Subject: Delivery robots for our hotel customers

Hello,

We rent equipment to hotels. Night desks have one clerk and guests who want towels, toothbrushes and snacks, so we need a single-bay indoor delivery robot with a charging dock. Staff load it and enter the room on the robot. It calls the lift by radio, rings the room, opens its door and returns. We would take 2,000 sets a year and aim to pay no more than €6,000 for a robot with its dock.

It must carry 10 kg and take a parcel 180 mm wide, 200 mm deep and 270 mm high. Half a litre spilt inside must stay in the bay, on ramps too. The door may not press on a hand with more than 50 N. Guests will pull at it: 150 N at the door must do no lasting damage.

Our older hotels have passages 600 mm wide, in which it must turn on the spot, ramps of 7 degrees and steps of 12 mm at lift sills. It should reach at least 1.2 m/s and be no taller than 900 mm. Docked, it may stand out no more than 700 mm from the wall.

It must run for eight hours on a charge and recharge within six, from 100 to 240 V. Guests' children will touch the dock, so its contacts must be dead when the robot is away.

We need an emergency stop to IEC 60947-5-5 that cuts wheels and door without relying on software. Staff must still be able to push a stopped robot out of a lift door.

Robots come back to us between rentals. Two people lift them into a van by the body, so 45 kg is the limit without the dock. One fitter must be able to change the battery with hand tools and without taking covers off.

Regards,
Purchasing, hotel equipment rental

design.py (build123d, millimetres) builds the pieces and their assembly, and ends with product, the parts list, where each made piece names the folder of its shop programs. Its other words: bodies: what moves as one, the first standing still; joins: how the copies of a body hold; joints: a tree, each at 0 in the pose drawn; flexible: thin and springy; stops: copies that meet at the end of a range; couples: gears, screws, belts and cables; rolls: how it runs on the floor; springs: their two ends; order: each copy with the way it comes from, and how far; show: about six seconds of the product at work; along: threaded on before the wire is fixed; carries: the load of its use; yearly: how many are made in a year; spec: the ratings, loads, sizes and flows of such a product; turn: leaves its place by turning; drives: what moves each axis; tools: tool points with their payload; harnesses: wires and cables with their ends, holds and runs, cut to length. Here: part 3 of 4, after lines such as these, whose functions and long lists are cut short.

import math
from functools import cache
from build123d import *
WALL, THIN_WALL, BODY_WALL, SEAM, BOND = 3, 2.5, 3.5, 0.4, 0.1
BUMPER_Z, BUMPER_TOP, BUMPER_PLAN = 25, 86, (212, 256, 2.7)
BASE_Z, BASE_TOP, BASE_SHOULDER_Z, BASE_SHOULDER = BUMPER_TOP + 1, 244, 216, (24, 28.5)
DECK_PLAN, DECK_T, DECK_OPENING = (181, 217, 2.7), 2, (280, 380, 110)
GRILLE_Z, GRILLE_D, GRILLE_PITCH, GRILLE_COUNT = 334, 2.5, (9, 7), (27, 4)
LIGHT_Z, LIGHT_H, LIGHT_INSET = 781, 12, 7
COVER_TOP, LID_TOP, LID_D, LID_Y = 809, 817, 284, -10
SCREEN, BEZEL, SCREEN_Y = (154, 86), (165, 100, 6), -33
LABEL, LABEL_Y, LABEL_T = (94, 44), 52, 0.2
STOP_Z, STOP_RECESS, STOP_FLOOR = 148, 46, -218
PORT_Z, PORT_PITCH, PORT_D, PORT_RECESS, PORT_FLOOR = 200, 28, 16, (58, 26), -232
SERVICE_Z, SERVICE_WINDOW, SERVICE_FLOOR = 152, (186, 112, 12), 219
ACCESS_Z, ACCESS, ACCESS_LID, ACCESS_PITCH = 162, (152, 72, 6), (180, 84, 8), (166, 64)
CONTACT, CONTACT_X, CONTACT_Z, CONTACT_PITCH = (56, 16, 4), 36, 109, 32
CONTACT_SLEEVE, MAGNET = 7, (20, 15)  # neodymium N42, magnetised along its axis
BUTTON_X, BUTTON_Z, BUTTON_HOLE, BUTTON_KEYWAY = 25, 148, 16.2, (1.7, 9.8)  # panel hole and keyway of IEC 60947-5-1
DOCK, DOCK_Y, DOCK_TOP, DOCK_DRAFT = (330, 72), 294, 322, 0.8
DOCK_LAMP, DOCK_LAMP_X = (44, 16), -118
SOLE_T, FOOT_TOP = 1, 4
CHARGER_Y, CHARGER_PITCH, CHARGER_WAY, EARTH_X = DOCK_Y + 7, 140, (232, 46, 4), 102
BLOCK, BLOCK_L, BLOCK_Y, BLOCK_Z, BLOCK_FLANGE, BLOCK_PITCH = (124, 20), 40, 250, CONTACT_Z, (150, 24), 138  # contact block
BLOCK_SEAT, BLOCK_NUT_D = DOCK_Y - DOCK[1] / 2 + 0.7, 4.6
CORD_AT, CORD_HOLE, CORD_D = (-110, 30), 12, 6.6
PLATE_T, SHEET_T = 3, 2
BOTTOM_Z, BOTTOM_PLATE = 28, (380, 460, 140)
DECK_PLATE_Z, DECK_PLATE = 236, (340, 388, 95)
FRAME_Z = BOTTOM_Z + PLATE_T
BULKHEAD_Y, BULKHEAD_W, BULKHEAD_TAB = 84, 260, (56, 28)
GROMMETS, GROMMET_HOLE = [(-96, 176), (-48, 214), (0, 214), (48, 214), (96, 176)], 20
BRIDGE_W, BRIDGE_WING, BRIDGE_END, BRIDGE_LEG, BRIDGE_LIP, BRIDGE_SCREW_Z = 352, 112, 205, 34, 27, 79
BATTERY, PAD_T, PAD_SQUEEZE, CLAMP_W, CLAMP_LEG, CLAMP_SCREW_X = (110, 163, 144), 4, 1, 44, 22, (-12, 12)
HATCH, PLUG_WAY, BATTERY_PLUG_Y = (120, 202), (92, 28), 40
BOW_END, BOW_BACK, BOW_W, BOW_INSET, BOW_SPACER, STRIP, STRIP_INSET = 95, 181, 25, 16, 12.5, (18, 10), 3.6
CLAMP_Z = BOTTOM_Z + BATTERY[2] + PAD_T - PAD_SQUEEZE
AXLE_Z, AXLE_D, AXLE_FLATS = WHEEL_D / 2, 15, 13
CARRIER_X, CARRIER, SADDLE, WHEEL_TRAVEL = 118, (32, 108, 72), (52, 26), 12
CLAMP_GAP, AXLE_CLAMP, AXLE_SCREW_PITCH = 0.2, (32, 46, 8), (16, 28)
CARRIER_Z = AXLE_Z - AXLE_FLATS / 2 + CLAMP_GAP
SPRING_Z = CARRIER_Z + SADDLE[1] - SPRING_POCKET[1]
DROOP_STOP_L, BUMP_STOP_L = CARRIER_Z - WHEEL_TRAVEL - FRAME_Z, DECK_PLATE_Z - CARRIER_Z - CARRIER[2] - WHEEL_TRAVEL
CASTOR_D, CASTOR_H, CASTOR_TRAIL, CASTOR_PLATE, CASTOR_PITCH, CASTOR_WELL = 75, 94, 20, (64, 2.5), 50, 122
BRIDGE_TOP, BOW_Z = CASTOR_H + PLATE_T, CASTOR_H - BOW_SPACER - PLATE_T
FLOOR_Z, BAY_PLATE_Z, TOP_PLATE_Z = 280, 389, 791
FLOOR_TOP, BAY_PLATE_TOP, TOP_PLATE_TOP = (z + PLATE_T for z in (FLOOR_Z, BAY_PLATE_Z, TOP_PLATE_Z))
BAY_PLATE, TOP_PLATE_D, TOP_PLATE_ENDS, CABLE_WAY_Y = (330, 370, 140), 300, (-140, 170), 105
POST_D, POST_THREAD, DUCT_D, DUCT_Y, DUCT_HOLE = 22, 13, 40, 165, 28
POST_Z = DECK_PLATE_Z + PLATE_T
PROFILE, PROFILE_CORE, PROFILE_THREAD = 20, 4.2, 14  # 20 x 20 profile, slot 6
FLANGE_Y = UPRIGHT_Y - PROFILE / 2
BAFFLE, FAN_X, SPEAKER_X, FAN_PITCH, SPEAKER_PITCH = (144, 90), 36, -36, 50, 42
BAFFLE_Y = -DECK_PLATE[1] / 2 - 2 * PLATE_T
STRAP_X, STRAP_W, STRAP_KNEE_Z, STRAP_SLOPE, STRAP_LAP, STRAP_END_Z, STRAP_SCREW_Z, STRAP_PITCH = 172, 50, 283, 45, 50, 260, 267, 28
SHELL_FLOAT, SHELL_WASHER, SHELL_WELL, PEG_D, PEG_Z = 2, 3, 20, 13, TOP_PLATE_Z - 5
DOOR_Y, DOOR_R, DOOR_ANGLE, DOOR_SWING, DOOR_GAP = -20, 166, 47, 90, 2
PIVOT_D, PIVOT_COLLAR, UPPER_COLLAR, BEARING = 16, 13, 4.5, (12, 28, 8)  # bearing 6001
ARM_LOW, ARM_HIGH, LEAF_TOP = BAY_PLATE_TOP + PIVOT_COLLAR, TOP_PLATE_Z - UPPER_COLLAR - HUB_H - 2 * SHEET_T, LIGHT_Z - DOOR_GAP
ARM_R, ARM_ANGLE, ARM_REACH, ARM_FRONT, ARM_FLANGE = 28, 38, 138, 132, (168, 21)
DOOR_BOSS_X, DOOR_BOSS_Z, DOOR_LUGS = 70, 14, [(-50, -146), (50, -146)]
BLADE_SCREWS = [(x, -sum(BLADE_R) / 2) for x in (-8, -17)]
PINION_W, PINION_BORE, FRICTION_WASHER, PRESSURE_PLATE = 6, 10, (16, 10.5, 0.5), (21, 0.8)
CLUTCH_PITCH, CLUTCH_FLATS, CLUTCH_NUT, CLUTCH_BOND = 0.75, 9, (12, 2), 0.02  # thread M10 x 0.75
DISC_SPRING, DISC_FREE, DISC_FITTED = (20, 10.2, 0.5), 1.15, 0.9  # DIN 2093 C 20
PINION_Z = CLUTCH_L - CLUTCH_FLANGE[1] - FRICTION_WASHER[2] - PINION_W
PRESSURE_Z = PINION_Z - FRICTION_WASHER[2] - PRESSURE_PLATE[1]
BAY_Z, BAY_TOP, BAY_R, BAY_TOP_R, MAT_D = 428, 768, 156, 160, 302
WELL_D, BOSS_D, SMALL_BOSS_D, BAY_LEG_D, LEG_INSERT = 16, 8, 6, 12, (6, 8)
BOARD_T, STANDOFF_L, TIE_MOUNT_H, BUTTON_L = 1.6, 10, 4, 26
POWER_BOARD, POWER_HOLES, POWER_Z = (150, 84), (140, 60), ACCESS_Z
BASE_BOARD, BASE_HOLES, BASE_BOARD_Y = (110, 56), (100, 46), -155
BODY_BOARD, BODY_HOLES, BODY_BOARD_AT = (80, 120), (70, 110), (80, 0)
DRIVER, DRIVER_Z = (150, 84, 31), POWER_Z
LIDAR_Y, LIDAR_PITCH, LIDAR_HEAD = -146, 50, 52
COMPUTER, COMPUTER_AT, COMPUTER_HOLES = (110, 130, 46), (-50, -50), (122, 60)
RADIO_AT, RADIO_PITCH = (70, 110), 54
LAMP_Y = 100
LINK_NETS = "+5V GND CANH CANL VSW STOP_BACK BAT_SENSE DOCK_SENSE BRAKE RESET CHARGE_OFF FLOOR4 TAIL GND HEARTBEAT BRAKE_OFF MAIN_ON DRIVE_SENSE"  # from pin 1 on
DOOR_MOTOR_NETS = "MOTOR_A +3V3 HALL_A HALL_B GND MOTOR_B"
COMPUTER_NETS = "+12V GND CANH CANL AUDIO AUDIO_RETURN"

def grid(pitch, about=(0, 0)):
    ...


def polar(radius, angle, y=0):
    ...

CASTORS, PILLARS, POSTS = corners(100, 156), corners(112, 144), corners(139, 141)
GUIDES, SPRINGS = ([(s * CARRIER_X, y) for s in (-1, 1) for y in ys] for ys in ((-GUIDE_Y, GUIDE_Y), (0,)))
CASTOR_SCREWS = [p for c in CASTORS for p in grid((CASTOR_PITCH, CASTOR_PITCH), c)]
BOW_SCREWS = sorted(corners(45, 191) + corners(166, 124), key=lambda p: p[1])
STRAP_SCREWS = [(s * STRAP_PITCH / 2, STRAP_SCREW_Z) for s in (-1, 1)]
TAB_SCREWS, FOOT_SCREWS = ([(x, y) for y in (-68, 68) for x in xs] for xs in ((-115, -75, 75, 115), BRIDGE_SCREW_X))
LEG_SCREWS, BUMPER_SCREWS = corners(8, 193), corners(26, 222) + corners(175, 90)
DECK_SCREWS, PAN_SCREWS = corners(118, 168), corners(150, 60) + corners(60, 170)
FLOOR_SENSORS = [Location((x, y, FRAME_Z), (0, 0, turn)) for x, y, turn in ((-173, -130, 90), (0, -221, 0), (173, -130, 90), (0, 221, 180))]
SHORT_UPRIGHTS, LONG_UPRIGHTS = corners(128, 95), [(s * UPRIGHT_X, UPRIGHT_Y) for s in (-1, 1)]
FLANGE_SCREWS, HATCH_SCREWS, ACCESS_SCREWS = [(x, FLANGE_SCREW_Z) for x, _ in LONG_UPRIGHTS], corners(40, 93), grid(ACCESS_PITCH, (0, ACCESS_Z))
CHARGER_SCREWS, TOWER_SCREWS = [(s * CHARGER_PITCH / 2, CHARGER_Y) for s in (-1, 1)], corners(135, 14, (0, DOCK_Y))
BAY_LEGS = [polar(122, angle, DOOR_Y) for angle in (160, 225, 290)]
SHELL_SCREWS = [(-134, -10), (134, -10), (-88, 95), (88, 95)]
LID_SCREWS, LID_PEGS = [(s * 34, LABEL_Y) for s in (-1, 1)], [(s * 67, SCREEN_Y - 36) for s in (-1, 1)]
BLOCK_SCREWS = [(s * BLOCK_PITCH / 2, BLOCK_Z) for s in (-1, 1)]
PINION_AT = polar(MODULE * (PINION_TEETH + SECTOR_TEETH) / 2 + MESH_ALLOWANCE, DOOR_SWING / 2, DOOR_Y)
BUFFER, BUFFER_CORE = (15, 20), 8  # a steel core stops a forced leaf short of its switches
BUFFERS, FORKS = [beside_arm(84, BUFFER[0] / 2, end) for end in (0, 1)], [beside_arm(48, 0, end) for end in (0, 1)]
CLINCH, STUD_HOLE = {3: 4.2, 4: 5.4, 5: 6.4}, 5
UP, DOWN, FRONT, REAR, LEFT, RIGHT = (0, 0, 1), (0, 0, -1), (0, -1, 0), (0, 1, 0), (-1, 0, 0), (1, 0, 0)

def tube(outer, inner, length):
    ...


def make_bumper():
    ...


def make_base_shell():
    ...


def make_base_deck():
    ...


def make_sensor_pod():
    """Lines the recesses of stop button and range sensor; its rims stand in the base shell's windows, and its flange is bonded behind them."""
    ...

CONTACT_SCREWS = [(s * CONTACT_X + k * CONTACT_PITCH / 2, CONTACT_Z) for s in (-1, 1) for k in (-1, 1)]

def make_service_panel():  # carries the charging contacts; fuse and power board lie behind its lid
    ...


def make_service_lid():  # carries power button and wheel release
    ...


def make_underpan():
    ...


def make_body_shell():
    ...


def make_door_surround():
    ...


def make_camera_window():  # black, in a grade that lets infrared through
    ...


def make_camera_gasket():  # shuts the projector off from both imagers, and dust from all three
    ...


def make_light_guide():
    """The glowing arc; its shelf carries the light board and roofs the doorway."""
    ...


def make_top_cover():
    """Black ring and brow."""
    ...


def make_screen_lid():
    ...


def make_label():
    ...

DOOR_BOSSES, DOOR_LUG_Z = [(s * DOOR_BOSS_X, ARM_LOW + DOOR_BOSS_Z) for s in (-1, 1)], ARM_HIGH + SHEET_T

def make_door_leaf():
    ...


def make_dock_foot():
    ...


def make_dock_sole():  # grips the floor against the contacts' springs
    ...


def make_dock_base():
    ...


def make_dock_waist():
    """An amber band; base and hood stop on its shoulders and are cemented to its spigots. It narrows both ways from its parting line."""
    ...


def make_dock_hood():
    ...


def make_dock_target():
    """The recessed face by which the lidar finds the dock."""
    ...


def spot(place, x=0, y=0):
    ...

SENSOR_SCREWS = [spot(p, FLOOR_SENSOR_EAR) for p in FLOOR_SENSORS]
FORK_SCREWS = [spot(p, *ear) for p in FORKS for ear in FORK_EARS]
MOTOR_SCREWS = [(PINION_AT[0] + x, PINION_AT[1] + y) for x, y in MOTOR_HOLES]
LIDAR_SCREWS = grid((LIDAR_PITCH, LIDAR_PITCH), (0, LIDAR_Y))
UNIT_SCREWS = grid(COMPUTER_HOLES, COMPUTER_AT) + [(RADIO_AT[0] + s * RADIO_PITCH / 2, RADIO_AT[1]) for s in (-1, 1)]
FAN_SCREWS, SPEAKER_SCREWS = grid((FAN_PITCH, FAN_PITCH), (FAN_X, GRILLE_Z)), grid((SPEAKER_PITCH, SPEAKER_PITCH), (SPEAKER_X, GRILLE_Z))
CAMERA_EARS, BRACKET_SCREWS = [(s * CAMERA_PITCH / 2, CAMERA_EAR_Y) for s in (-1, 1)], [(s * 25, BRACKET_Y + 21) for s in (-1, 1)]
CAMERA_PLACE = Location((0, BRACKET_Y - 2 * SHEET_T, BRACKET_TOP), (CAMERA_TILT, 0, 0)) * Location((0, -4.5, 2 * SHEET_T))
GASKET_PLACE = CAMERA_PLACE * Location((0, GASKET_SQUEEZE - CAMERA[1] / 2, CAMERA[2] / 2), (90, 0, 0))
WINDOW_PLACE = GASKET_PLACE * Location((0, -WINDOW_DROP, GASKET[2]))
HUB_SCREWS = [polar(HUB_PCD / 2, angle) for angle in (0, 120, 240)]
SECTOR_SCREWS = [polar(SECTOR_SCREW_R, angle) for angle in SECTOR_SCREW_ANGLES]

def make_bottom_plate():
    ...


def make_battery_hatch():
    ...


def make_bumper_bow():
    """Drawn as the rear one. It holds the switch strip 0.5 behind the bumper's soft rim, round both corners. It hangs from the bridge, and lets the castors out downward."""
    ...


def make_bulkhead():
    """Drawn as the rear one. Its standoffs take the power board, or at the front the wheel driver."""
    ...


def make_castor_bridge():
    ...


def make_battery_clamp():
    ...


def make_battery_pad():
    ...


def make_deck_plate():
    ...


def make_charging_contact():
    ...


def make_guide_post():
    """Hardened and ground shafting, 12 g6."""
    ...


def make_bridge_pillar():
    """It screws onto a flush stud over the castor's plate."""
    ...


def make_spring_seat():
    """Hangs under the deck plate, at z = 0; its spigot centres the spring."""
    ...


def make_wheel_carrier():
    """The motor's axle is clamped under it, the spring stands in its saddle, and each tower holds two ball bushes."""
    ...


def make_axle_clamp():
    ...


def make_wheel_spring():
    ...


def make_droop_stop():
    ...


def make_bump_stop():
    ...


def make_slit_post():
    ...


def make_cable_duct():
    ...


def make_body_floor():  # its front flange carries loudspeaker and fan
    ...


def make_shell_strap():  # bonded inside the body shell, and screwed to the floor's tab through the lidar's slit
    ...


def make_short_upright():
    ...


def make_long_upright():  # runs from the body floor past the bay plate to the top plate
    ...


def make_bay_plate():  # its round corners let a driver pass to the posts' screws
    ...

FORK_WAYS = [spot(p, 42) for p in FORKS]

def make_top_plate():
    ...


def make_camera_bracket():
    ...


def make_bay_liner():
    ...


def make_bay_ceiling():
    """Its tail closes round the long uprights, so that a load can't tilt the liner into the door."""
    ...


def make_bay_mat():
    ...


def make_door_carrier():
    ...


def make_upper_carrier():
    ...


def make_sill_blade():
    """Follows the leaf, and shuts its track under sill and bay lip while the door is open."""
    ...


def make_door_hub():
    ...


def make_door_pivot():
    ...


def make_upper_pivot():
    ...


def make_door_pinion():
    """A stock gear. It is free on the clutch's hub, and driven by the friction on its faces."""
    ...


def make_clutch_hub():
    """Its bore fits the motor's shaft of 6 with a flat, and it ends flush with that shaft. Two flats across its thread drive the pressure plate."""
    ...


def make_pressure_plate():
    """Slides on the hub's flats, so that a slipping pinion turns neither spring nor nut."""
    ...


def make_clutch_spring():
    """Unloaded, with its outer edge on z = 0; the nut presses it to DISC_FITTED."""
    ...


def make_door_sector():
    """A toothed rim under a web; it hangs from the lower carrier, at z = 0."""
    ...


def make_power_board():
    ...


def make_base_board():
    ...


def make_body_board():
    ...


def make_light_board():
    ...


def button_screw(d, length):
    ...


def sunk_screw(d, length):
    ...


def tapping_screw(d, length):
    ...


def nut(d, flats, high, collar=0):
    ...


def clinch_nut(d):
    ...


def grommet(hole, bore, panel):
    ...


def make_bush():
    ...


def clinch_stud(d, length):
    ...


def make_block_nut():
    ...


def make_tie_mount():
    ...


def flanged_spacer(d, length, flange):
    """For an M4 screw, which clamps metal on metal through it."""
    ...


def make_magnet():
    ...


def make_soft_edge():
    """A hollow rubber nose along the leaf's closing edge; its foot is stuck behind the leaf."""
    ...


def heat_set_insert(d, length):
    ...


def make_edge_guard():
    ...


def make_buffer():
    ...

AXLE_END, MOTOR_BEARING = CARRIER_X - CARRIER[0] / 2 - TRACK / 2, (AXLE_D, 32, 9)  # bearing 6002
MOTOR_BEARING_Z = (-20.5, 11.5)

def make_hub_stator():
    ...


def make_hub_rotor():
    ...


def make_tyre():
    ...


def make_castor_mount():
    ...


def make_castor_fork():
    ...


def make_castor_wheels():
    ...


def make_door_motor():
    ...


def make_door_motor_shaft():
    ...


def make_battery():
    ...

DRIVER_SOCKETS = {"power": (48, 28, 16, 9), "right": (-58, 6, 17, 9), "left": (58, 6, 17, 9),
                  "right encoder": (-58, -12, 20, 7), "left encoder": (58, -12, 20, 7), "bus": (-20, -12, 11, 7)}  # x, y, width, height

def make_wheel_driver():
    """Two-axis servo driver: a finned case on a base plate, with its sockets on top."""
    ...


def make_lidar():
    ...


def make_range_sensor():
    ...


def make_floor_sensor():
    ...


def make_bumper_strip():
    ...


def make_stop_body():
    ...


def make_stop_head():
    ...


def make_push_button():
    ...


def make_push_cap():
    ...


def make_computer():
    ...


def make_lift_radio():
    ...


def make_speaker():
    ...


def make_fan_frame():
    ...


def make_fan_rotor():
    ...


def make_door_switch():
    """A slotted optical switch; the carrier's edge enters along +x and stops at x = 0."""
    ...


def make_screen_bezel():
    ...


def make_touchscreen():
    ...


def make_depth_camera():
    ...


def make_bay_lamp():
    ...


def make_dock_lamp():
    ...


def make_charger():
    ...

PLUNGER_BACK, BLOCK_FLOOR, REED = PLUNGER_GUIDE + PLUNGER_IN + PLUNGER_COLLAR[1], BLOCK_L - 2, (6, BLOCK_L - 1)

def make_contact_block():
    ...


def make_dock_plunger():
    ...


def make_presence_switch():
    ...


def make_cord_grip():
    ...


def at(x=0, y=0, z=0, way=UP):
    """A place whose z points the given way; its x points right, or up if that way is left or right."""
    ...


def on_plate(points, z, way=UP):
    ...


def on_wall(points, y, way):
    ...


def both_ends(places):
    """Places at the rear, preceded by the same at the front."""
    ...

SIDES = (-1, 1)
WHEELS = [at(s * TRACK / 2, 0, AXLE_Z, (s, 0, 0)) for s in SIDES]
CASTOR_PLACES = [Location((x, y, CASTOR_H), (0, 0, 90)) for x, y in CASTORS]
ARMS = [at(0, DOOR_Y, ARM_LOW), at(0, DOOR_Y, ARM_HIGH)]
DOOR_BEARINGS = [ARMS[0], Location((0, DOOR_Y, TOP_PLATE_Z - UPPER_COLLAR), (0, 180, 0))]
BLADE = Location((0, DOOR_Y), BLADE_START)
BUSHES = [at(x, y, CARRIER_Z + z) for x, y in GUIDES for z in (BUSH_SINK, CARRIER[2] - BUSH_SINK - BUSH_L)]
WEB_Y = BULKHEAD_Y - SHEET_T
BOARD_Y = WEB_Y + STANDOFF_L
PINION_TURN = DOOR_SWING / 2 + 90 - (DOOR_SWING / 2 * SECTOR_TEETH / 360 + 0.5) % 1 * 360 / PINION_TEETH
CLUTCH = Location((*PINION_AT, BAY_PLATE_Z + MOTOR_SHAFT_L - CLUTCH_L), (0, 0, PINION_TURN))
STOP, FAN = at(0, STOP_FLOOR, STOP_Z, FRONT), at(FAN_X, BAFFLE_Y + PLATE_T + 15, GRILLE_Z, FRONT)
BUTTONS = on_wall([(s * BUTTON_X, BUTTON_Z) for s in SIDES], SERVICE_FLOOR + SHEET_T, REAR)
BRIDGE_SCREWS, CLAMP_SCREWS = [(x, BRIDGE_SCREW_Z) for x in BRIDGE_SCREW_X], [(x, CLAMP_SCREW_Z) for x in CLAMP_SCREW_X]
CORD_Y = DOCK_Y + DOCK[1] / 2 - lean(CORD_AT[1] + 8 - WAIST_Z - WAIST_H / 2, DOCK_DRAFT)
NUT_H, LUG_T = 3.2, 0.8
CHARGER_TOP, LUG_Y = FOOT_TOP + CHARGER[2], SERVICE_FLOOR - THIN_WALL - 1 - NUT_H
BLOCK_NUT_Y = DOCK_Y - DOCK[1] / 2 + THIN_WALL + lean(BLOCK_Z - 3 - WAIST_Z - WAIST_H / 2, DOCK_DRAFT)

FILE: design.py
SHELL_SPACER_L = SHELL_FLOAT + THIN_WALL + SHELL_WASHER
CLAMP_TOP, LEG_Y = CLAMP_Z + SHEET_T, -BRIDGE_END - 2 * PLATE_T
TIES = {  # self-adhesive cable tie mounts: the copy they stick to, place, normal and the cable's way
    **{name: ("Battery clamp-1", (x, 0, CLAMP_TOP), UP, FRONT) for name, x in (("right motor", -45), ("link", -24), ("lidar", 0), ("drive", 24), ("left motor", 45))},
    **{name: ("Castor bridge-1", (x, -120, BRIDGE_TOP), UP, RIGHT) for name, x in (("floor 1", -140), ("floor 3", 140))},
    "floor 2": ("Castor bridge-1", (0, LEG_Y, 62), FRONT, UP),
    "floor 4": ("Castor bridge-2", (0, -LEG_Y, 62), REAR, UP),
    "battery": ("Bulkhead-2", (-90, WEB_Y, 114), FRONT, UP),
    **{name: ("Body floor-1", (x, y, FLOOR_TOP), UP, FRONT) for name, x, y in (("trunk", 26, 106), ("lidar top", -25, 116), ("head", -52, 100), ("baffle", 40, -120))},
    **{name: ("Bay plate-1", (x, y, BAY_PLATE_Z), DOWN, way) for name, x, y, way in (("door", 55, -35, RIGHT), ("shut switch", -45, -30, RIGHT), ("open switch", 14, 30, REAR), ("lights", 62, 98, REAR),
                                                                                       ("camera", -70, -140, REAR), ("camera rear", -70, 10, REAR))},
    **{name: ("Top plate-1", (x, y, TOP_PLATE_TOP), UP, FRONT) for name, x, y in (("arc front", 98, -48), ("screen", -20, 70))},
    "arc rear": ("Top plate-1", (60, 66, TOP_PLATE_TOP), UP, (*polar(1, 40), 0)),
}


def tie_copy(name):
    return f"Tie mount-{list(TIES).index(name) + 1}"


def ties_on(host):
    return [tie_copy(name) for name in TIES if TIES[name][0] == host]


if __name__ == "__main__":
    bulkhead, bridge, pillar, bow, strip = make_bulkhead(), make_castor_bridge(), make_bridge_pillar(), make_bumper_bow(), make_bumper_strip()
    guide, seat, carrier, axle_clamp, strap = make_guide_post(), make_spring_seat(), make_wheel_carrier(), make_axle_clamp(), make_shell_strap()
    spring, droop_stop, bump_stop, post = make_wheel_spring(), make_droop_stop(), make_bump_stop(), make_slit_post()
    stator, rotor, tyre, wheel_bearing = make_hub_stator(), make_hub_rotor(), make_tyre(), tube(MOTOR_BEARING[1], 20.2, MOTOR_BEARING[2])
    castor_mount, castor_fork, castor_wheels = make_castor_mount(), make_castor_fork(), make_castor_wheels()
    short_upright, long_upright, standoff = make_short_upright(), make_long_upright(), tube(CLINCH[3], 3, STANDOFF_L)
    door_hub, plunger = make_door_hub(), make_dock_plunger()
    assembly = Compound(children=[
        at(z=BOTTOM_Z) * make_bottom_plate(),  # Bottom plate-1
        *[p * clinch_nut(5) for p in on_plate(HATCH_SCREWS, FRAME_Z)],  # Hatch nut

        *[p * clinch_nut(4) for p in on_plate(BUMPER_SCREWS, FRAME_Z)],  # Bumper nut
        *[p * bulkhead for p in both_ends([at()])],  # Bulkhead
        *[p * clinch_nut(5) for p in both_ends(on_plate(FOOT_SCREWS[4:], FRAME_Z + SHEET_T) + on_plate(TAB_SCREWS[4:], DECK_PLATE_Z - SHEET_T, DOWN))],  # Frame nut
        *[p * standoff for p in both_ends(on_wall(grid(POWER_HOLES, (0, POWER_Z)), WEB_Y, REAR))],  # Standoff
        *[p * grommet(GROMMET_HOLE, 15, SHEET_T) for p in both_ends(on_wall(GROMMETS, WEB_Y, REAR))],  # Grommet
        *[p * bridge for p in both_ends([at()])],  # Castor bridge
        *[p * clinch_nut(5) for p in both_ends(on_wall(BRIDGE_SCREWS, BULKHEAD_Y + PLATE_T, REAR) + on_plate(LEG_SCREWS[2:], FRAME_Z + PLATE_T))],  # Bridge nut
        *[p * button_screw(5, 8) for p in both_ends(on_wall(BRIDGE_SCREWS, WEB_Y, FRONT))],  # Bridge screw
        *[p * button_screw(5, 10) for p in on_plate(FOOT_SCREWS + LEG_SCREWS, BOTTOM_Z, DOWN)],  # Frame screw
        *[p * castor_mount for p in CASTOR_PLACES],  # Castor mount
        *[p * castor_fork for p in CASTOR_PLACES],  # Castor fork
        *[p * castor_wheels for p in CASTOR_PLACES],  # Castor wheels
        *[p * button_screw(5, 10) for p in on_plate(CASTOR_SCREWS, CASTOR_H - CASTOR_PLATE[1], DOWN)],  # Castor screw
        *[p * clinch_nut(5) for p in on_plate(CASTOR_SCREWS, BRIDGE_TOP)],  # Castor nut
        *[p * button_screw(5, 20) for p in on_plate(BOW_SCREWS, BRIDGE_TOP)],  # Bow screw
        *[p * tube(10, 5.3, BOW_SPACER) for p in on_plate(BOW_SCREWS, BOW_Z + PLATE_T)],  # Bow spacer
        *[p * bow for p in both_ends([at(z=BOW_Z)])],  # Bumper bow
        *[p * pillar for p in on_plate(PILLARS, BRIDGE_TOP)],  # Bridge pillar
        *[p * clinch_stud(5, 12) for p in on_plate(PILLARS, CASTOR_H)],  # Pillar stud
        *[p * button_screw(5, 12) for p in on_plate(PILLARS, POST_Z)],  # Pillar screw
        at(0, -BOARD_Y, DRIVER_Z, FRONT) * make_wheel_driver(),  # Wheel driver-1
        Location(Plane((0, BOARD_Y, POWER_Z), LEFT, REAR)) * make_power_board(),  # Power board-1
        *[p * standoff for p in on_plate(grid(BASE_HOLES, (0, BASE_BOARD_Y)), CASTOR_H)],  # Standoff
        at(0, BASE_BOARD_Y, CASTOR_H + STANDOFF_L) * make_base_board(),  # Base board-1
        *[p * button_screw(3, 8) for p in on_wall(grid(POWER_HOLES, (0, POWER_Z)), -BOARD_Y - 3, FRONT)],  # Unit screw
        *[p * button_screw(3, 6) for p in on_wall(grid(POWER_HOLES, (0, POWER_Z)), BOARD_Y + BOARD_T, REAR)],  # Board screw
        *[p * button_screw(3, 6) for p in on_plate(grid(BASE_HOLES, (0, BASE_BOARD_Y)), CASTOR_H + STANDOFF_L + BOARD_T)],  # Board screw
        at(z=BOTTOM_Z) * make_battery(),  # Battery-1
        at(z=BOTTOM_Z - PLATE_T) * make_battery_hatch(),  # Battery hatch-1
        *[p * button_screw(5, 10) for p in on_plate(HATCH_SCREWS, BOTTOM_Z - PLATE_T, DOWN)],  # Hatch screw
        at(z=CLAMP_Z - PAD_T) * make_battery_pad(),  # Battery pad-1
        at(z=CLAMP_Z) * make_battery_clamp(),  # Battery clamp-1
        *[p * clinch_nut(4) for p in both_ends(on_wall(CLAMP_SCREWS, BULKHEAD_Y, REAR))],  # Clamp nut
        *[p * button_screw(4, 8) for p in both_ends(on_wall(CLAMP_SCREWS, WEB_Y - SHEET_T, FRONT))],  # Short screw
        *[p * make_floor_sensor() for p in FLOOR_SENSORS],  # Floor sensor
        *[p * button_screw(3, 6) for p in on_plate(SENSOR_SCREWS, FRAME_Z + 3)],  # Sensor screw
        *[p * strip for p in both_ends([at(z=BOW_Z)])],  # Bumper strip
        *[p * guide for p in on_plate(GUIDES, FRAME_Z)],  # Guide post
        *[p * button_screw(5, 12) for p in on_plate(GUIDES, BOTTOM_Z, DOWN) + on_plate(GUIDES + SPRINGS, POST_Z)],  # Rod screw
        *[p * droop_stop for p in on_plate(GUIDES, FRAME_Z)],  # Droop stop
        *[p * bump_stop for p in on_plate(GUIDES, DECK_PLATE_Z - BUMP_STOP_L)],  # Bump stop
        *[p * spring for p in on_plate(SPRINGS, SPRING_Z)],  # Wheel spring
        *[p * seat for p in on_plate(SPRINGS, DECK_PLATE_Z, DOWN)],  # Spring seat
        *[p * carrier for p in on_plate(SPRINGS, 0)],  # Wheel carrier
        *[p * make_bush() for p in BUSHES],  # Bush
        *[at(s * CARRIER_X, 0, CARRIER_Z - CLAMP_GAP - AXLE_CLAMP[2]) * axle_clamp for s in SIDES],  # Axle clamp
        *[p * button_screw(5, 16) for s in SIDES for p in on_plate(grid(AXLE_SCREW_PITCH, (s * CARRIER_X, 0)), CARRIER_Z - CLAMP_GAP - AXLE_CLAMP[2], DOWN)],  # Axle screw
        *[p * stator for p in WHEELS],  # Hub stator
        *[p * rotor for p in WHEELS],  # Hub rotor
        *[p * tyre for p in WHEELS],  # Tyre
        *[p * at(z=z) * tube(20.1, AXLE_D, MOTOR_BEARING[2]) for p in WHEELS for z in MOTOR_BEARING_Z],  # Hub inner ring
        *[p * at(z=z) * wheel_bearing for p in WHEELS for z in MOTOR_BEARING_Z],  # Hub outer ring
        at(z=DECK_PLATE_Z) * make_deck_plate(),  # Deck plate-1
        *[p * clinch_nut(4) for p in on_plate(DECK_SCREWS, DECK_PLATE_Z, DOWN)],  # Deck nut
        *[p * button_screw(5, 10) for p in on_plate(TAB_SCREWS, POST_Z)],  # Frame screw
        at(0, LIDAR_Y, DECK_PLATE_Z) * make_lidar(),  # Lidar-1
        *[p * button_screw(3, 8) for p in on_plate(LIDAR_SCREWS, POST_Z)],  # Unit screw
        *[p * post for p in on_plate(POSTS, POST_Z)],  # Slit post
        *[p * button_screw(8, 14) for p in on_plate(POSTS, DECK_PLATE_Z, DOWN) + on_plate(POSTS, FLOOR_TOP)],  # Post screw
        *[at(0, DUCT_Y, z) * grommet(DUCT_HOLE, 23, PLATE_T) for z in (DECK_PLATE_Z, FLOOR_Z)],  # Duct grommet
        at(0, DUCT_Y, POST_Z) * make_cable_duct(),  # Cable duct-1
        at() * make_bumper(),  # Bumper-1
        *[p * flanged_spacer(6, WALL, 14) for p in on_plate(BUMPER_SCREWS, BUMPER_Z, DOWN)],  # Bumper spacer
        *[p * button_screw(4, 10) for p in on_plate(BUMPER_SCREWS, BUMPER_Z - 1, DOWN)],  # Bumper screw
        at() * make_base_shell(),  # Base shell-1
        at() * make_sensor_pod(),  # Sensor pod-1
        at(0, PORT_FLOOR + THIN_WALL, PORT_Z, FRONT) * make_range_sensor(),  # Range sensor-1
        STOP * make_stop_body(),  # Stop button body-1
        STOP * make_stop_head(),  # Stop button head-1
        at() * make_service_panel(),  # Service panel-1
        at(0, SERVICE_FLOOR + SHEET_T, ACCESS_Z, FRONT) * make_service_lid(),  # Service lid-1
        *[p * tapping_screw(2.9, 9.5) for p in on_wall(ACCESS_SCREWS, SERVICE_FLOOR + SHEET_T, REAR)],  # Lid screw
        *[p * make_push_button() for p in BUTTONS],  # Push button
        *[p * make_push_cap() for p in BUTTONS],  # Push button cap
        *[p * at(z=-panel, way=DOWN) * nut(16, 19, 3) for p, panel in zip((STOP, *BUTTONS), (THIN_WALL, SHEET_T, SHEET_T))],  # Panel nut
        *[at(s * CONTACT_X, SERVICE_FLOOR + CONTACT[2], CONTACT_Z, REAR) * make_charging_contact() for s in SIDES],  # Charging contact
        *[p * sunk_screw(4, 16) for p in on_wall(CONTACT_SCREWS, SERVICE_FLOOR + CONTACT[2], REAR)],  # Contact screw
        *[p * flanged_spacer(CONTACT_SLEEVE, THIN_WALL, 12) for p in on_wall(CONTACT_SCREWS, SERVICE_FLOOR - THIN_WALL, FRONT)],  # Contact sleeve
        at(0, SERVICE_FLOOR - THIN_WALL, CONTACT_Z, FRONT) * make_magnet(),  # Docking magnet-1
        *[p * nut(4, 7, NUT_H) for p in on_wall(CONTACT_SCREWS, LUG_Y + NUT_H, FRONT) + on_wall(CONTACT_SCREWS[1:3], LUG_Y - LUG_T, FRONT)],  # Contact nut
        at(z=BASE_TOP - DECK_T) * make_base_deck(),  # Base deck-1
        *[p * button_screw(4, 10) for p in on_plate(DECK_SCREWS, BASE_TOP)],  # Cover screw
        at() * make_underpan(),  # Underpan-1
        at() * make_body_floor(),  # Body floor-1
        *[p * tapping_screw(2.9, 9.5) for p in on_plate(PAN_SCREWS, FLOOR_TOP)],  # Pan screw
        *[p * standoff for p in on_plate(grid(BODY_HOLES, BODY_BOARD_AT), FLOOR_Z)],  # Standoff
        at(*BODY_BOARD_AT, FLOOR_Z + STANDOFF_L) * make_body_board(),  # Body board-1
        *[p * button_screw(3, 6) for p in on_plate(grid(BODY_HOLES, BODY_BOARD_AT), FLOOR_Z + STANDOFF_L + BOARD_T)],  # Board screw
        at(*COMPUTER_AT, FLOOR_TOP) * make_computer(),  # Computer-1
        at(*RADIO_AT, FLOOR_TOP) * make_lift_radio(),  # Lift radio-1
        *[p * button_screw(3, 6) for p in on_plate(UNIT_SCREWS, FLOOR_TOP + 2)],  # Board screw
        at(SPEAKER_X, BAFFLE_Y, GRILLE_Z, FRONT) * make_speaker(),  # Loudspeaker-1
        *[p * button_screw(3, 6) for p in on_wall(SPEAKER_SCREWS, BAFFLE_Y - 2, FRONT)],  # Board screw
        FAN * make_fan_frame(),  # Fan frame-1
        FAN * make_fan_rotor(),  # Fan rotor-1
        *[p * button_screw(4, 20) for p in on_wall(FAN_SCREWS, FAN.position.Y, REAR)],  # Fan screw
        *[p * clinch_nut(4) for p in on_wall(FAN_SCREWS, BAFFLE_Y, FRONT)],  # Fan nut
        *[p * short_upright for p in on_plate(SHORT_UPRIGHTS, FLOOR_TOP)],  # Short upright
        at(z=BAY_PLATE_Z) * make_bay_plate(),  # Bay plate-1
        *[p * clinch_nut(5) for p in on_wall(FLANGE_SCREWS, FLANGE_Y - PLATE_T, FRONT)],  # Bay nut
        *[p * clinch_nut(4) for p in on_plate(map(spot, BUFFERS), BAY_PLATE_Z, DOWN)],  # Buffer nut
        *[p * long_upright for p in on_plate(LONG_UPRIGHTS, FLOOR_TOP)],  # Long upright
        *[p * tube(15, 5.3, 1.2) for p in on_wall(FLANGE_SCREWS, FLANGE_Y + PROFILE, REAR)],  # Flange washer
        *[p * button_screw(5, 30) for p in on_wall(FLANGE_SCREWS, FLANGE_Y + PROFILE + 1.2, REAR)],  # Flange screw
        at(z=TOP_PLATE_Z) * make_top_plate(),  # Top plate-1
        at(0, CABLE_WAY_Y, TOP_PLATE_Z) * make_edge_guard(),  # Edge guard-1
        *[p * button_screw(5, 14) for p in on_plate(SHORT_UPRIGHTS, FLOOR_Z, DOWN) + on_plate(SHORT_UPRIGHTS, BAY_PLATE_TOP)],  # Upright screw
        *[p * button_screw(5, 14) for p in on_plate(LONG_UPRIGHTS, FLOOR_Z, DOWN) + on_plate(LONG_UPRIGHTS, TOP_PLATE_TOP)],  # Upright screw
        at(*PINION_AT, BAY_PLATE_Z) * make_door_motor(),  # Door motor-1
        Location((*PINION_AT, BAY_PLATE_Z), (0, 0, PINION_TURN)) * make_door_motor_shaft(),  # Door motor shaft-1
        CLUTCH * make_clutch_hub(),  # Clutch hub-1
        CLUTCH * at(z=PINION_Z) * make_door_pinion(),  # Door pinion-1
        *[CLUTCH * p * tube(*FRICTION_WASHER) for p in (at(z=PINION_Z + PINION_W), at(z=PINION_Z, way=DOWN))],  # Friction washer
        CLUTCH * at(z=PRESSURE_Z) * make_pressure_plate(),  # Pressure plate-1
        CLUTCH * at(z=PRESSURE_Z, way=DOWN) * make_clutch_spring(),  # Clutch spring-1
        CLUTCH * at(z=PRESSURE_Z - DISC_FITTED, way=DOWN) * nut(PINION_BORE, *CLUTCH_NUT),  # Clutch nut-1
        *[p * button_screw(3, 8) for p in on_plate(MOTOR_SCREWS, BAY_PLATE_TOP)],  # Unit screw
        *[p * make_door_switch() for p in FORKS],  # Door switch
        *[p * button_screw(3, 6) for p in on_plate(FORK_SCREWS, BAY_PLATE_TOP + 2)],  # Board screw
        *[p * grommet(16, 13, PLATE_T) for p in on_plate(FORK_WAYS, BAY_PLATE_Z)],  # Small grommet
        *[p * make_buffer() for p in BUFFERS],  # Door buffer
        *[p * at(z=BUFFER[1]) * flanged_spacer(BUFFER_CORE, BUFFER[1], 14) for p in BUFFERS],  # Buffer core
        *[p * at(z=BUFFER[1] + 1) * button_screw(4, 30) for p in BUFFERS],  # Buffer screw
        at(0, DOOR_Y, BAY_PLATE_TOP) * make_door_pivot(),  # Door pivot-1
        at(0, DOOR_Y, TOP_PLATE_Z, DOWN) * make_upper_pivot(),  # Upper pivot-1
        at(0, DOOR_Y, BAY_PLATE_Z, DOWN) * tube(15, 5.3, 1.2),  # Pivot washer-1
        *[p * button_screw(5, 12) for p in (at(0, DOOR_Y, BAY_PLATE_Z - 1.2, DOWN), at(0, DOOR_Y, TOP_PLATE_TOP))],  # Rod screw
        ARMS[0] * make_door_carrier(),  # Door carrier-1
        ARMS[1] * make_upper_carrier(),  # Upper carrier-1
        *[p * at(z=SHEET_T) * door_hub for p in DOOR_BEARINGS],  # Door hub
        *[p * tube(17.1, BEARING[0], BEARING[2]) for p in DOOR_BEARINGS],  # Door inner ring
        *[p * tube(BEARING[1], 17.2, BEARING[2]) for p in DOOR_BEARINGS],  # Door outer ring
        BLADE * make_sill_blade(),  # Sill blade-1
        *[BLADE * p * button_screw(3, 6) for p in on_plate(BLADE_SCREWS, ARM_LOW, DOWN)],  # Blade screw
        *[p * q * button_screw(4, 10) for p in ARMS for q in on_plate(HUB_SCREWS, 0, DOWN)],  # Hub screw
        ARMS[0] * make_door_sector(),  # Door sector-1
        *[ARMS[0] * p * tapping_screw(2.9, 9.5) for p in on_plate(SECTOR_SCREWS, SHEET_T)],  # Sector screw
        at(y=DOOR_Y) * make_door_leaf(),  # Door leaf-1
        at(y=DOOR_Y) * make_soft_edge(),  # Soft edge-1
        *[at(y=DOOR_Y) * p * button_screw(3, 6) for p in on_plate(DOOR_LUGS, DOOR_LUG_Z + THIN_WALL)],  # Lug screw
        *[p * tapping_screw(4.2, 13) for p in on_wall(DOOR_BOSSES, DOOR_Y - ARM_FRONT + SHEET_T, REAR)],  # Boss screw
        at() * make_bay_liner(),  # Bay liner-1
        *[p * heat_set_insert(5, LEG_INSERT[1]) for p in on_plate(BAY_LEGS, BAY_PLATE_TOP, DOWN)],  # Leg insert
        *[p * button_screw(5, 10) for p in on_plate(BAY_LEGS, BAY_PLATE_Z, DOWN)],  # Frame screw
        at(0, DOOR_Y, BAY_Z + WALL) * make_bay_mat(),  # Bay mat-1
        at(z=BAY_TOP) * make_bay_ceiling(),  # Bay ceiling-1
        at(0, LAMP_Y, BAY_TOP) * make_bay_lamp(),  # Bay lamp-1
        at() * make_camera_bracket(),  # Camera bracket-1
        CAMERA_PLACE * make_depth_camera(),  # Depth camera-1
        *[p * button_screw(3, 6) for p in on_plate(BRACKET_SCREWS, BAY_PLATE_TOP + SHEET_T) + [CAMERA_PLACE * q for q in on_plate(CAMERA_EARS, 2)]],  # Camera screw
        *[p * clinch_nut(4) for p in on_plate(SHELL_SCREWS + LID_SCREWS, TOP_PLATE_Z, DOWN)],  # Shell nut
        at() * make_body_shell(),  # Body shell-1
        *[p * strap for p in both_ends([at()])],  # Shell strap
        *[p * clinch_nut(4) for p in both_ends([at(STRAP_X - PLATE_T, y, z, LEFT) for y, z in STRAP_SCREWS])],  # Strap nut
        *[p * button_screw(4, 8) for p in both_ends([at(STRAP_X + SHEET_T, y, z, RIGHT) for y, z in STRAP_SCREWS])],  # Short screw
        *[p * tube(14, 6, SHELL_WASHER + PAD_SQUEEZE) for p in on_plate(SHELL_SCREWS, TOP_PLATE_TOP + SHELL_SPACER_L, DOWN)],  # Shell washer
        *[p * flanged_spacer(6, SHELL_SPACER_L, 14) for p in on_plate(SHELL_SCREWS, TOP_PLATE_TOP + SHELL_SPACER_L)],  # Shell spacer
        *[p * button_screw(4, 16) for p in on_plate(SHELL_SCREWS, TOP_PLATE_TOP + SHELL_SPACER_L + 1)],  # Shell screw
        *[p * button_screw(4, 10) for p in on_plate(LID_SCREWS, TOP_PLATE_TOP + THIN_WALL)],  # Cover screw
        *[p * grommet(16, 13, PLATE_T) for p in on_plate(LID_PEGS, TOP_PLATE_Z)],  # Small grommet
        at() * make_door_surround(),  # Door surround-1
        WINDOW_PLACE * make_camera_window(),  # Camera window-1
        GASKET_PLACE * make_camera_gasket(),  # Camera gasket-1
        at() * make_light_guide(),  # Light guide-1
        at(z=LIGHT_Z + THIN_WALL) * make_light_board(),  # Light board-1
        at() * make_top_cover(),  # Top cover-1
        at() * make_screen_lid(),  # Screen lid-1
        at(0, SCREEN_Y, LID_TOP) * make_touchscreen(),  # Touchscreen-1
        at(0, SCREEN_Y, LID_TOP) * make_screen_bezel(),  # Screen bezel-1
        at(0, LABEL_Y, LID_TOP) * make_label(),  # Label-1
        *[Location(Plane(point, along, normal)) * make_tie_mount() for _, point, normal, along in TIES.values()],  # Tie mount
        at() * make_dock_sole(),  # Dock sole-1
        at(z=SOLE_T) * make_dock_foot(),  # Dock foot-1
        at() * make_dock_base(),  # Dock base-1
        *[p * heat_set_insert(3, 6) for p in on_plate(TOWER_SCREWS, FOOT_TOP, DOWN)],  # Dock insert
        at(0, CHARGER_Y, FOOT_TOP) * make_charger(),  # Charger-1
        *[p * sunk_screw(3, 8) for p in on_plate(CHARGER_SCREWS + TOWER_SCREWS, SOLE_T, DOWN)],  # Dock screw
        at(EARTH_X, CHARGER_Y, SOLE_T, DOWN) * sunk_screw(4, 12),  # Earth screw-1
        *[at(EARTH_X, CHARGER_Y, z) * nut(4, 7, NUT_H) for z in (FOOT_TOP, FOOT_TOP + NUT_H + LUG_T)],  # Earth nut
        at(0, BLOCK_Y, BLOCK_Z, FRONT) * make_contact_block(),  # Contact block-1
        at(0, BLOCK_Y, BLOCK_Z, FRONT) * make_presence_switch(),  # Presence switch-1
        *[at(s * CONTACT_X, BLOCK_Y, BLOCK_Z, FRONT) * plunger for s in SIDES],  # Dock plunger
        *[at(s * CONTACT_X, BLOCK_Y + BLOCK_FLOOR, BLOCK_Z, FRONT) * tube(10, 8.4, BLOCK_FLOOR - PLUNGER_BACK) for s in SIDES],  # Plunger spring
        *[p * button_screw(3, 10) for p in on_wall(BLOCK_SCREWS, BLOCK_SEAT - WALL, FRONT)],  # Block screw
        *[p * make_block_nut() for p in on_wall(BLOCK_SCREWS, BLOCK_NUT_Y, REAR)],  # Block nut
        at(CORD_AT[0], CORD_Y, CORD_AT[1], REAR) * make_cord_grip(),  # Cord grip-1
        at() * make_dock_waist(),  # Dock waist-1
        at() * make_dock_hood(),  # Dock hood-1
        at() * make_dock_target(),  # Dock target-1
        at(DOCK_LAMP_X, DOCK_Y, DOCK_TOP) * make_dock_lamp(),  # Dock lamp-1
    ])

# Rails: the battery, 25.2 V, feeds the power board through a 20 A fuse. From there
#   VDRIVE, 12.5 A and 25 A peak, passes two relays in series to the wheel driver (Drive supply), which feeds both hub motors and their encoders (Motor leads).
#   The first charges the driver through 10 ohm, 2.9 A at most; the base controller closes the second once VDRIVE has risen, and sees by it if either has welded;
#   VSW, fused 3 A, passes the power button to the base's 5 V converter, 0.2 A (Base link), and to the body board (Trunk);
#   the body board makes 12 V, 2.6 A, for computer, fan and lights, and 5 V, 0.6 A, for amplifier, lift radio and door switches.
#   ARMED, 0.8 A, is VSW behind the stop button (Base link, Stop lead), the release button (Release lead) and a relay that holds itself only while the base
#   controller's heartbeat runs. It feeds both drive relays' coils, the door's driver (Trunk) and, through a switch of that controller, both spring-applied
#   wheel brakes (Base link, Motor leads): 0.21 A each to lift, pulsed to half of that on the way, and off at rest.
# So the stop button cuts wheels and door and sets the brakes at once, without the controllers; freeing it starts nothing until the screen's reset has been touched.
#   Bumper, drop sensor, a silent wheel driver or a hung controller do the same by the heartbeat.
# The release button drops the drives with one pole. The other feeds the brakes straight from the battery through a 0.75 A fuse of its own, so the robot can be
#   pushed when it is stopped, switched off or has blown a fuse. At 10% charge the body board sheds its 12 V rail, which keeps a reserve for this.
# The base board reads floor sensors, range sensor, bumper strips and the stop button's second contact, each by its own lead; the rear ones by way of the power board.
# The body board drives the door motor and reads its encoder and switches (Door): a leaf that slows down is reversed, and one that is forced off its shut switch
#   is reported and driven back. It also drives loudspeaker and fan (Baffle), light arc and bay lamp (Lights).
# Lidar, touchscreen and depth camera hang on the computer's USB. CAN runs from the computer through all three boards to the wheel driver; those two terminate it.
# The dock's charger, 29.4 V and 8 A, is off until the robot's magnet closes the presence switch (Presence lead). It reaches the battery through the contacts
#   (Charging lead), a relay that the robot opens while it docks or leaves, a 15 A fuse and a pair of diodes.

def plug(board, ref, **more):
    return {"board": f"{board} board-1", "ref": ref, **more}


def end(copy, by, point, out, **more):
    return {"on": copy, "by": by, "at": point, "out": out, **more}


def driver_socket(name, by):
    x, y = DRIVER_SOCKETS[name][:2]
    return end("Wheel driver-1", by, (x, -BOARD_Y - DRIVER[2], DRIVER_Z + y), FRONT, row=RIGHT)


def tie(name, bundle):
    _, point, normal, along = TIES[name]
    return {"tie": tie_copy(name), "at": Vector(point) + Vector(normal) * (TIE_MOUNT_H + bundle / 2), "along": along}


def upright_ties(k, bundle):
    x, y = LONG_UPRIGHTS[k - 1]
    return {f"u{n + 1}": {"tie": f"Long upright-{k}", "at": (x - math.copysign(PROFILE + bundle, x) / 2, y, 380 + 120 * n), "along": UP} for n in range(4)}


def wires(one, other, size, *cores, first=1):
    """Cores (net, colour, amps) pin by pin; at one end they start at the pin first."""
    return [[net, f"{one}.{first + k}", f"{other}.{k + 1}", f"{size} {colour}", amps] for k, (net, colour, amps) in enumerate(cores)]


def harness(name, after, ends, runs, conductors, holds=None, cover=None):
    lengths = iter(FREE_LENGTHS[name])
    ways = []
    for run in runs:
        via = [step for place in run[:-1] for step in ([place, next(lengths)] if isinstance(place, str) else [list(place)])] + run[-1:]
        ways.append({"via": via, "cover": cover} if cover else via)
    return {"name": name, "after": after, "ends": ends, "holds": holds or {}, "runs": ways, "cables" if isinstance(conductors[0], dict) else "wires": conductors}


def lead(name, after, one, other, way, size, *cores, **more):
    return harness(name, after, {"a": one, "b": other}, [["a", *way, "b"]], wires("a", "b", size, *cores), **more)


def button_lead(name, ref, k, s, tabs, *cores):
    x, y = s * BUTTON_X, SERVICE_FLOOR - BUTTON_L
    pins = {str(pin): (x + dx, y, BUTTON_Z + dz) for pin, (dx, dz) in enumerate(tabs, 1)}
    return lead(name, "Bumper screw-8", plug("Power", ref), end(f"Push button-{k}", "spade 2.8", (x, y, BUTTON_Z), FRONT, row=RIGHT, pins=pins),
                [(s * 52, 136, 112), (s * 80, 156, 128), (s * 50, 152, 150)], "AWG24", *cores)


def usb(one, other, amps):
    return {"kind": "USB cable", "d": 3.4, "from": one, "to": other, "amps": amps}


def computer_port(x):
    return end("Computer-1", "USB-C", (x, COMPUTER_AT[1] + COMPUTER[1] / 2, PORT_HEIGHT), REAR, row=RIGHT, keyed="labelled")


def motor_leads(k, side, s):
    signals = zip(("ENC_5V", "ENC_GND", "ENC_A", "ENC_B", "HALL_U", "HALL_V", "HALL_W"), ("red", "black", "white", "grey", "yellow", "green", "blue"))
    ends = {"motor": end(f"Hub stator-{k}", "lead", (s * (CARRIER_X - CARRIER[0] / 2), 0, AXLE_Z), (-s, 0, 0)),
            "phases": driver_socket(side, "MR30"), "encoder": driver_socket(f"{side} encoder", "JST XH 7"), "brake": plug("Base", f"J{8 + k}", keyed=BY_REACH)}
    holds = {"clamp": tie(f"{side} motor", 7), "fork": {"at": (s * 96, -125, 172), "along": FRONT}}
    runs = [["motor", (s * 74, 8, 108), (s * 76, 44, 160), (s * 56, 40, 190), "clamp"], ["clamp", (s * 80, -42, 182), (s * 96, -83, 176), "fork"],
            ["fork", (s * 77, -156, 170), "phases"], ["fork", (s * 82, -150, 156), "encoder"], ["fork", (s * 90, -152, 150), (s * 62, -150, 134), "brake"]]
    return harness(f"Motor leads, {side}", "Bumper strip-2", ends, runs,
                   wires("motor", "phases", "AWG18 silicone", ("U", "yellow", 6.3), ("V", "green", 6.3), ("W", "blue", 6.3))
                   + wires("motor", "encoder", "AWG28 silicone", *[(net, colour, SIGNAL) for net, colour in signals], first=4)
                   + wires("motor", "brake", "AWG26 silicone", ("BRAKE", "brown", 0.21), ("GND", "black", 0.21), first=11), holds, "braid")


SIDE_NAMES = list(zip((1, 2), ("right", "left"), SIDES))  # as the robot faces
SIGNAL, PORT_HEIGHT = 0.05, FLOOR_TOP + 17
CAN = [("CANH", "yellow", SIGNAL), ("CANL", "green", SIGNAL)]
MAINS = [("L", "brown", 2.6), ("N", "blue", 2.6), ("PE", "green-yellow", 0)]
LIDAR_JOINT = (-2, 120, 214)  # an inline plug and socket behind the service lid, parted with the trunk before the body is lifted off
BY_REACH = "labelled, and cut to reach its own socket"
OVER_EDGE = "spiral"  # the wrap of leads that lie on a cut edge of bow or bridge
FREE_LENGTHS = {  # from each end or hold to the next, run by run
    "Battery lead": [200, 95], "Drive supply": [205, 210], "Base link": [240, 245], "Driver bus": [65], "Motor leads, right": [195, 150, 80, 80, 100],
    "Motor leads, left": [195, 150, 80, 80, 100], "Floor lead 1": [120, 125], "Floor lead 2": [105, 19], "Floor lead 3": [120, 125], "Floor lead 4": [155, 19],
    "Bumper lead": [85], "Rear bumper lead": [145], "Stop lead": [130], "Range lead": [130], "Power lead": [190], "Release lead": [190], "Charging lead": [80, 54, 54],
    "Trunk": [270, 100], "Lidar lead": [130, 115], "Lidar cable": [160, 110], "Computer lead": [70], "Radio lead": [95], "Baffle": [90, 80, 115],
    "Door": [115, 130, 105, 80, 90, 80], "Lights": [120, 80, 125, 125, 125, 100, 135, 130, 130], "Screen cable": [70, 125, 125, 125, 125, 130, 105],
    "Camera cable": [155, 160, 140], "Earth bond": [80],
    "Charger lead": [230], "Presence lead": [230], "Dock lamp lead": [400],  # these and the cord's cores let the tower rise 130, well clear of the charger
}

harnesses = [
    lead("Battery lead", "Bumper strip-2", plug("Power", "J1", keyed="socket contacts, where the drive supply has pins"),
         end("Battery-1", "XT60", (-BATTERY[0] / 2, BATTERY_PLUG_Y, FRAME_Z + 14), LEFT, row=REAR, after="Battery-1"),
         [(-78, 146, 183), (-96, 110, 176), (-96, 83, 176), (-95, 58, 158), "t", (-90, 50, 66)], "AWG14 silicone", ("GND", "black", 14.5), ("BAT", "red", 14.5),
         holds={"t": tie("battery", 6.5)}),
    lead("Drive supply", "Bumper strip-2", plug("Power", "J2"), driver_socket("power", "XT60"),
         [(54, 146, 200), (48, 115, 214), (48, 83, 214), "t", (48, -83, 214), (48, -130, 216), (48, -158, 203)], "AWG14 silicone",
         ("GND", "black", 12.5), ("VDRIVE", "red", 12.5), holds={"t": tie("drive", 6.5)}),
    lead("Base link", "Bumper strip-2", plug("Power", "J6"), plug("Base", "J1", fitted_in_place=True),
         [(-40, 130, 148), (-34, 126, 196), (-48, 83, 214), "t", (-48, -83, 214), (-42, -134, 200), (-36, -139, 150)], "AWG26",
         *zip(LINK_NETS.split(), ("red", "black", "yellow", "green", "orange", "violet", "white", "grey", "brown", "blue", "pink", "white", "brown", "black", "pink", "blue", "violet", "grey"),
              (0.2, 0.35, SIGNAL, SIGNAL, 0.8, 0.8, SIGNAL, SIGNAL, 0.42, *[SIGNAL] * 4, 0.35, *[SIGNAL] * 4)), holds={"t": tie("link", 6.5)}, cover="twisted"),
    lead("Driver bus", "Bumper strip-2", plug("Base", "J2"), driver_socket("bus", "JST XH 3"), [(-10, -146, 138)], "AWG24", *CAN, ("GND", "black", SIGNAL), cover="twisted"),
    *[motor_leads(*side) for side in SIDE_NAMES],
    *[lead(f"Floor lead {k}", "Bumper strip-2", plug("Base", f"J{5 + k}", keyed=BY_REACH), end(f"Floor sensor-{k}", "lead", (FLOOR_SENSORS[k - 1] * at(z=14)).position, UP), way, "AWG26",
           ("+5V", "red", SIGNAL), (f"FLOOR{k}", "white", SIGNAL), ("GND", "black", SIGNAL), holds={"t": tie(f"floor {k}", 2.2)}, cover=None if k == 2 else OVER_EDGE)
      for k, way in ((1, [(-60, -152, 124), (-96, -122, 108), "t", (-168, -106, 100), (-166, -102, 72), (-173, -126, 60)]), (2, [(-8, -198, 126), "t"]),
                     (3, [(60, -152, 124), (96, -122, 108), "t", (168, -106, 100), (166, -102, 72), (173, -126, 60)]))],
    lead("Floor lead 4", "Bumper strip-2", plug("Power", "J8"), end("Floor sensor-4", "lead", (FLOOR_SENSORS[3] * at(z=14)).position, UP), [(8, 140, 106), (12, 205, 99), "t"], "AWG26",
         ("+5V", "red", SIGNAL), ("FLOOR4", "white", SIGNAL), ("GND", "black", SIGNAL), holds={"t": tie("floor 4", 2.2)}),
    *[lead(name, "Bumper strip-2", socket_, end(f"Bumper strip-{k}", "lead", (x, s * (BUMPER_PLAN[1] - STRIP_INSET - STRIP[0]), BOW_Z + PLATE_T + 2), (0, -s, 0)),
           way, "AWG26", (net, "brown", SIGNAL), ("GND", "black", SIGNAL), cover=OVER_EDGE if k == 2 else None)
      for name, socket_, k, s, x, way, net in (("Bumper lead", plug("Base", "J4"), 1, -1, 24, [(22, -204, 118)], "BUMPER"),
                                               ("Rear bumper lead", plug("Power", "J9"), 2, 1, 28, [(24, 150, 106), (30, 200, 100)], "TAIL"))],
    lead("Stop lead", "@base shell", plug("Base", "J3"), end("Stop button body-1", "lead", (0, STOP_FLOOR + BUTTON_L, STOP_Z), REAR), [(40, -170, 156), (14, -160, 158)], "AWG22",
         ("VSW", "orange", 0.8), ("STOP_BACK", "violet", 0.8), ("STOP", "white", SIGNAL), ("GND", "black", SIGNAL)),
    lead("Range lead", "Range sensor-1", plug("Base", "J5", after="@base shell"), end("Range sensor-1", "JST PH 4", (-16, PORT_FLOOR + THIN_WALL + 8, PORT_Z), REAR, row=RIGHT),
         [(-42, -182, 150), (-34, -196, 194)], "AWG26", ("+5V", "red", SIGNAL), ("TRIGGER", "yellow", SIGNAL), ("ECHO", "white", SIGNAL), ("GND", "black", SIGNAL)),
    button_lead("Power lead", "J4", 1, -1, [(-2.5, 0), (2.5, 0)], ("BUTTON", "orange", 2.3), ("VSW", "orange", 2.3)),
    button_lead("Release lead", "J5", 2, 1, grid((6, 6)), ("STOP_BACK", "violet", 0.8), ("RUN", "blue", 0.8), ("RESCUE", "red", 0.42), ("BRAKE", "brown", 0.42)),
    harness("Charging lead", "Contact nut-4",
            {"board": plug("Power", "J3", after="@base shell"), **{name: end(f"Contact screw-{k}", "ring M4", (CONTACT_SCREWS[k - 1][0], LUG_Y, CONTACT_Z), UP, row=FRONT) for name, k in (("plus", 2), ("minus", 3))}},
            [["board", (-6, 140, 128), "fork"], ["fork", (-10, 208, 132), "plus"], ["fork", (10, 208, 132), "minus"]],
            [["DOCK", "board.1", "plus.1", "AWG16 silicone red", 8], ["GND", "board.2", "minus.1", "AWG16 silicone black", 8]], {"fork": {"at": (0, 175, 122), "along": REAR}}),
    lead("Trunk", "Cable duct-1", plug("Power", "J7"), plug("Body", "J1"), [(26, 146, 150), (5, DUCT_Y, 215), (5, DUCT_Y, 275), (12, 148, 304), "t", (44, 76, 326)], "AWG22",
         ("VSW", "orange", 1.6), ("GND", "black", 1.6), *CAN, ("ARMED", "violet", 0.32), ("GND", "black", 0.32), holds={"t": tie("trunk", 5)}, cover="twisted"),
    harness("Lidar lead", "Rod screw-8", {"lidar": end("Lidar-1", "lead", (0, LIDAR_Y + 30, 214), REAR),
                                          "joint": {"by": "USB-C", "at": LIDAR_JOINT, "out": FRONT, "mates": "Lidar cable.joint"}},
            [["lidar", (0, -83, 214), "clamp", (0, 60, 213), "joint"]], [usb("lidar", "joint", 0.4)], {"clamp": tie("lidar", 3.6)}),
    harness("Lidar cable", "Cable duct-1", {"joint": {"by": "USB-C", "at": LIDAR_JOINT, "out": REAR, "mates": "Lidar lead.joint"}, "computer": computer_port(-25)},
            [["joint", (-5, DUCT_Y, 245), (-5, DUCT_Y, 280), (-12, 150, 306), "floor", (-25, 76, 322), "computer"]], [usb("joint", "computer", 0.4)], {"floor": tie("lidar top", 3.6)}),
    lead("Computer lead", "Board screw-18", plug("Body", "J2"), end("Computer-1", "JST XH 6", (COMPUTER_AT[0] + COMPUTER[0] / 2, 0, PORT_HEIGHT + 6), RIGHT, row=FRONT), [(36, 16, 322)], "AWG22",
         *zip(COMPUTER_NETS.split(), ("red", "black", "yellow", "green", "white", "grey"), (2.3, 2.3) + (SIGNAL,) * 4), cover="twisted"),
    harness("Radio lead", "Board screw-18", {"board": plug("Body", "J3"), "radio": end("Lift radio-1", "JST GH 4", (RADIO_AT[0] + 21, RADIO_AT[1] - 12, FLOOR_TOP + 10), RIGHT, row=REAR)},
            [["board", (114, 52, 318), (112, 86, 298), "radio"]],
            wires("board", "radio", "AWG26", ("+5V", "red", 0.1), ("RADIO_TX", "yellow", SIGNAL), ("RADIO_RX", "white", SIGNAL)) + [["GND", "board.5", "radio.4", "AWG26 black", 0.1]]),
    harness("Baffle", "Board screw-18", {"board": plug("Body", "J5"), "fan": end("Fan frame-1", "lead", (FAN_X, FAN.position.Y - 4, GRILLE_Z - 30), DOWN),
                                         "speaker": end("Loudspeaker-1", "lead", (SPEAKER_X, BAFFLE_Y + 32, GRILLE_Z - 14), REAR)},
            [["board", (56, -72, 316), "t"], ["t", (FAN_X, -174, 290), "fan"], ["t", (16, -148, 296), (-26, -148, 316), "speaker"]],
            wires("board", "fan", "AWG26", ("+12V", "red", 0.13), ("FAN", "black", 0.13))
            + wires("board", "speaker", "AWG26", ("SPEAKER_P", "white", 0.45), ("SPEAKER_N", "blue", 0.45), first=3), {"t": tie("baffle", 2.5)}),
    harness("Door", "Board screw-26",
            {"board": plug("Body", "J4", after="Upright screw-4"), "motor": end("Door motor-1", "JST PH 6", (PINION_AT[0] - 70.5, PINION_AT[1], BAY_PLATE_Z - 12.5), LEFT, row=REAR),
             **{name: end(f"Door switch-{k + 1}", "JST GH 3", (FORKS[k] * at(15, 0, 9)).position, FORKS[k].x_axis.direction, row=FORKS[k].y_axis.direction, keyed=BY_REACH)
                for k, name in enumerate(("shut", "open"))}},
            [["board", (92, -42, 362), "t"], ["t", (14, -52, 378), (-4, -92, 376), "motor"], ["t", "t1"], ["t1", (*FORK_WAYS[0], BAY_PLATE_Z), "shut"],
             ["t", (26, -8, 380), "t2"], ["t2", (*FORK_WAYS[1], BAY_PLATE_Z), "open"]],
            [wire for k, name in enumerate(("shut", "open")) for wire in
             wires("board", name, "AWG26", ("+5V", "red", SIGNAL), (f"DOOR{k + 1}", "white", SIGNAL), ("GND", "black", SIGNAL), first=3 * k + 1)]
            + wires("board", "motor", "AWG26", *zip(DOOR_MOTOR_NETS.split(), ("brown", "red", "yellow", "green", "black", "blue"), (0.32, *[SIGNAL] * 4, 0.32)), first=7),
            {"t": tie("door", 5), "t1": tie("shut switch", 2.2), "t2": tie("open switch", 2.2)}),
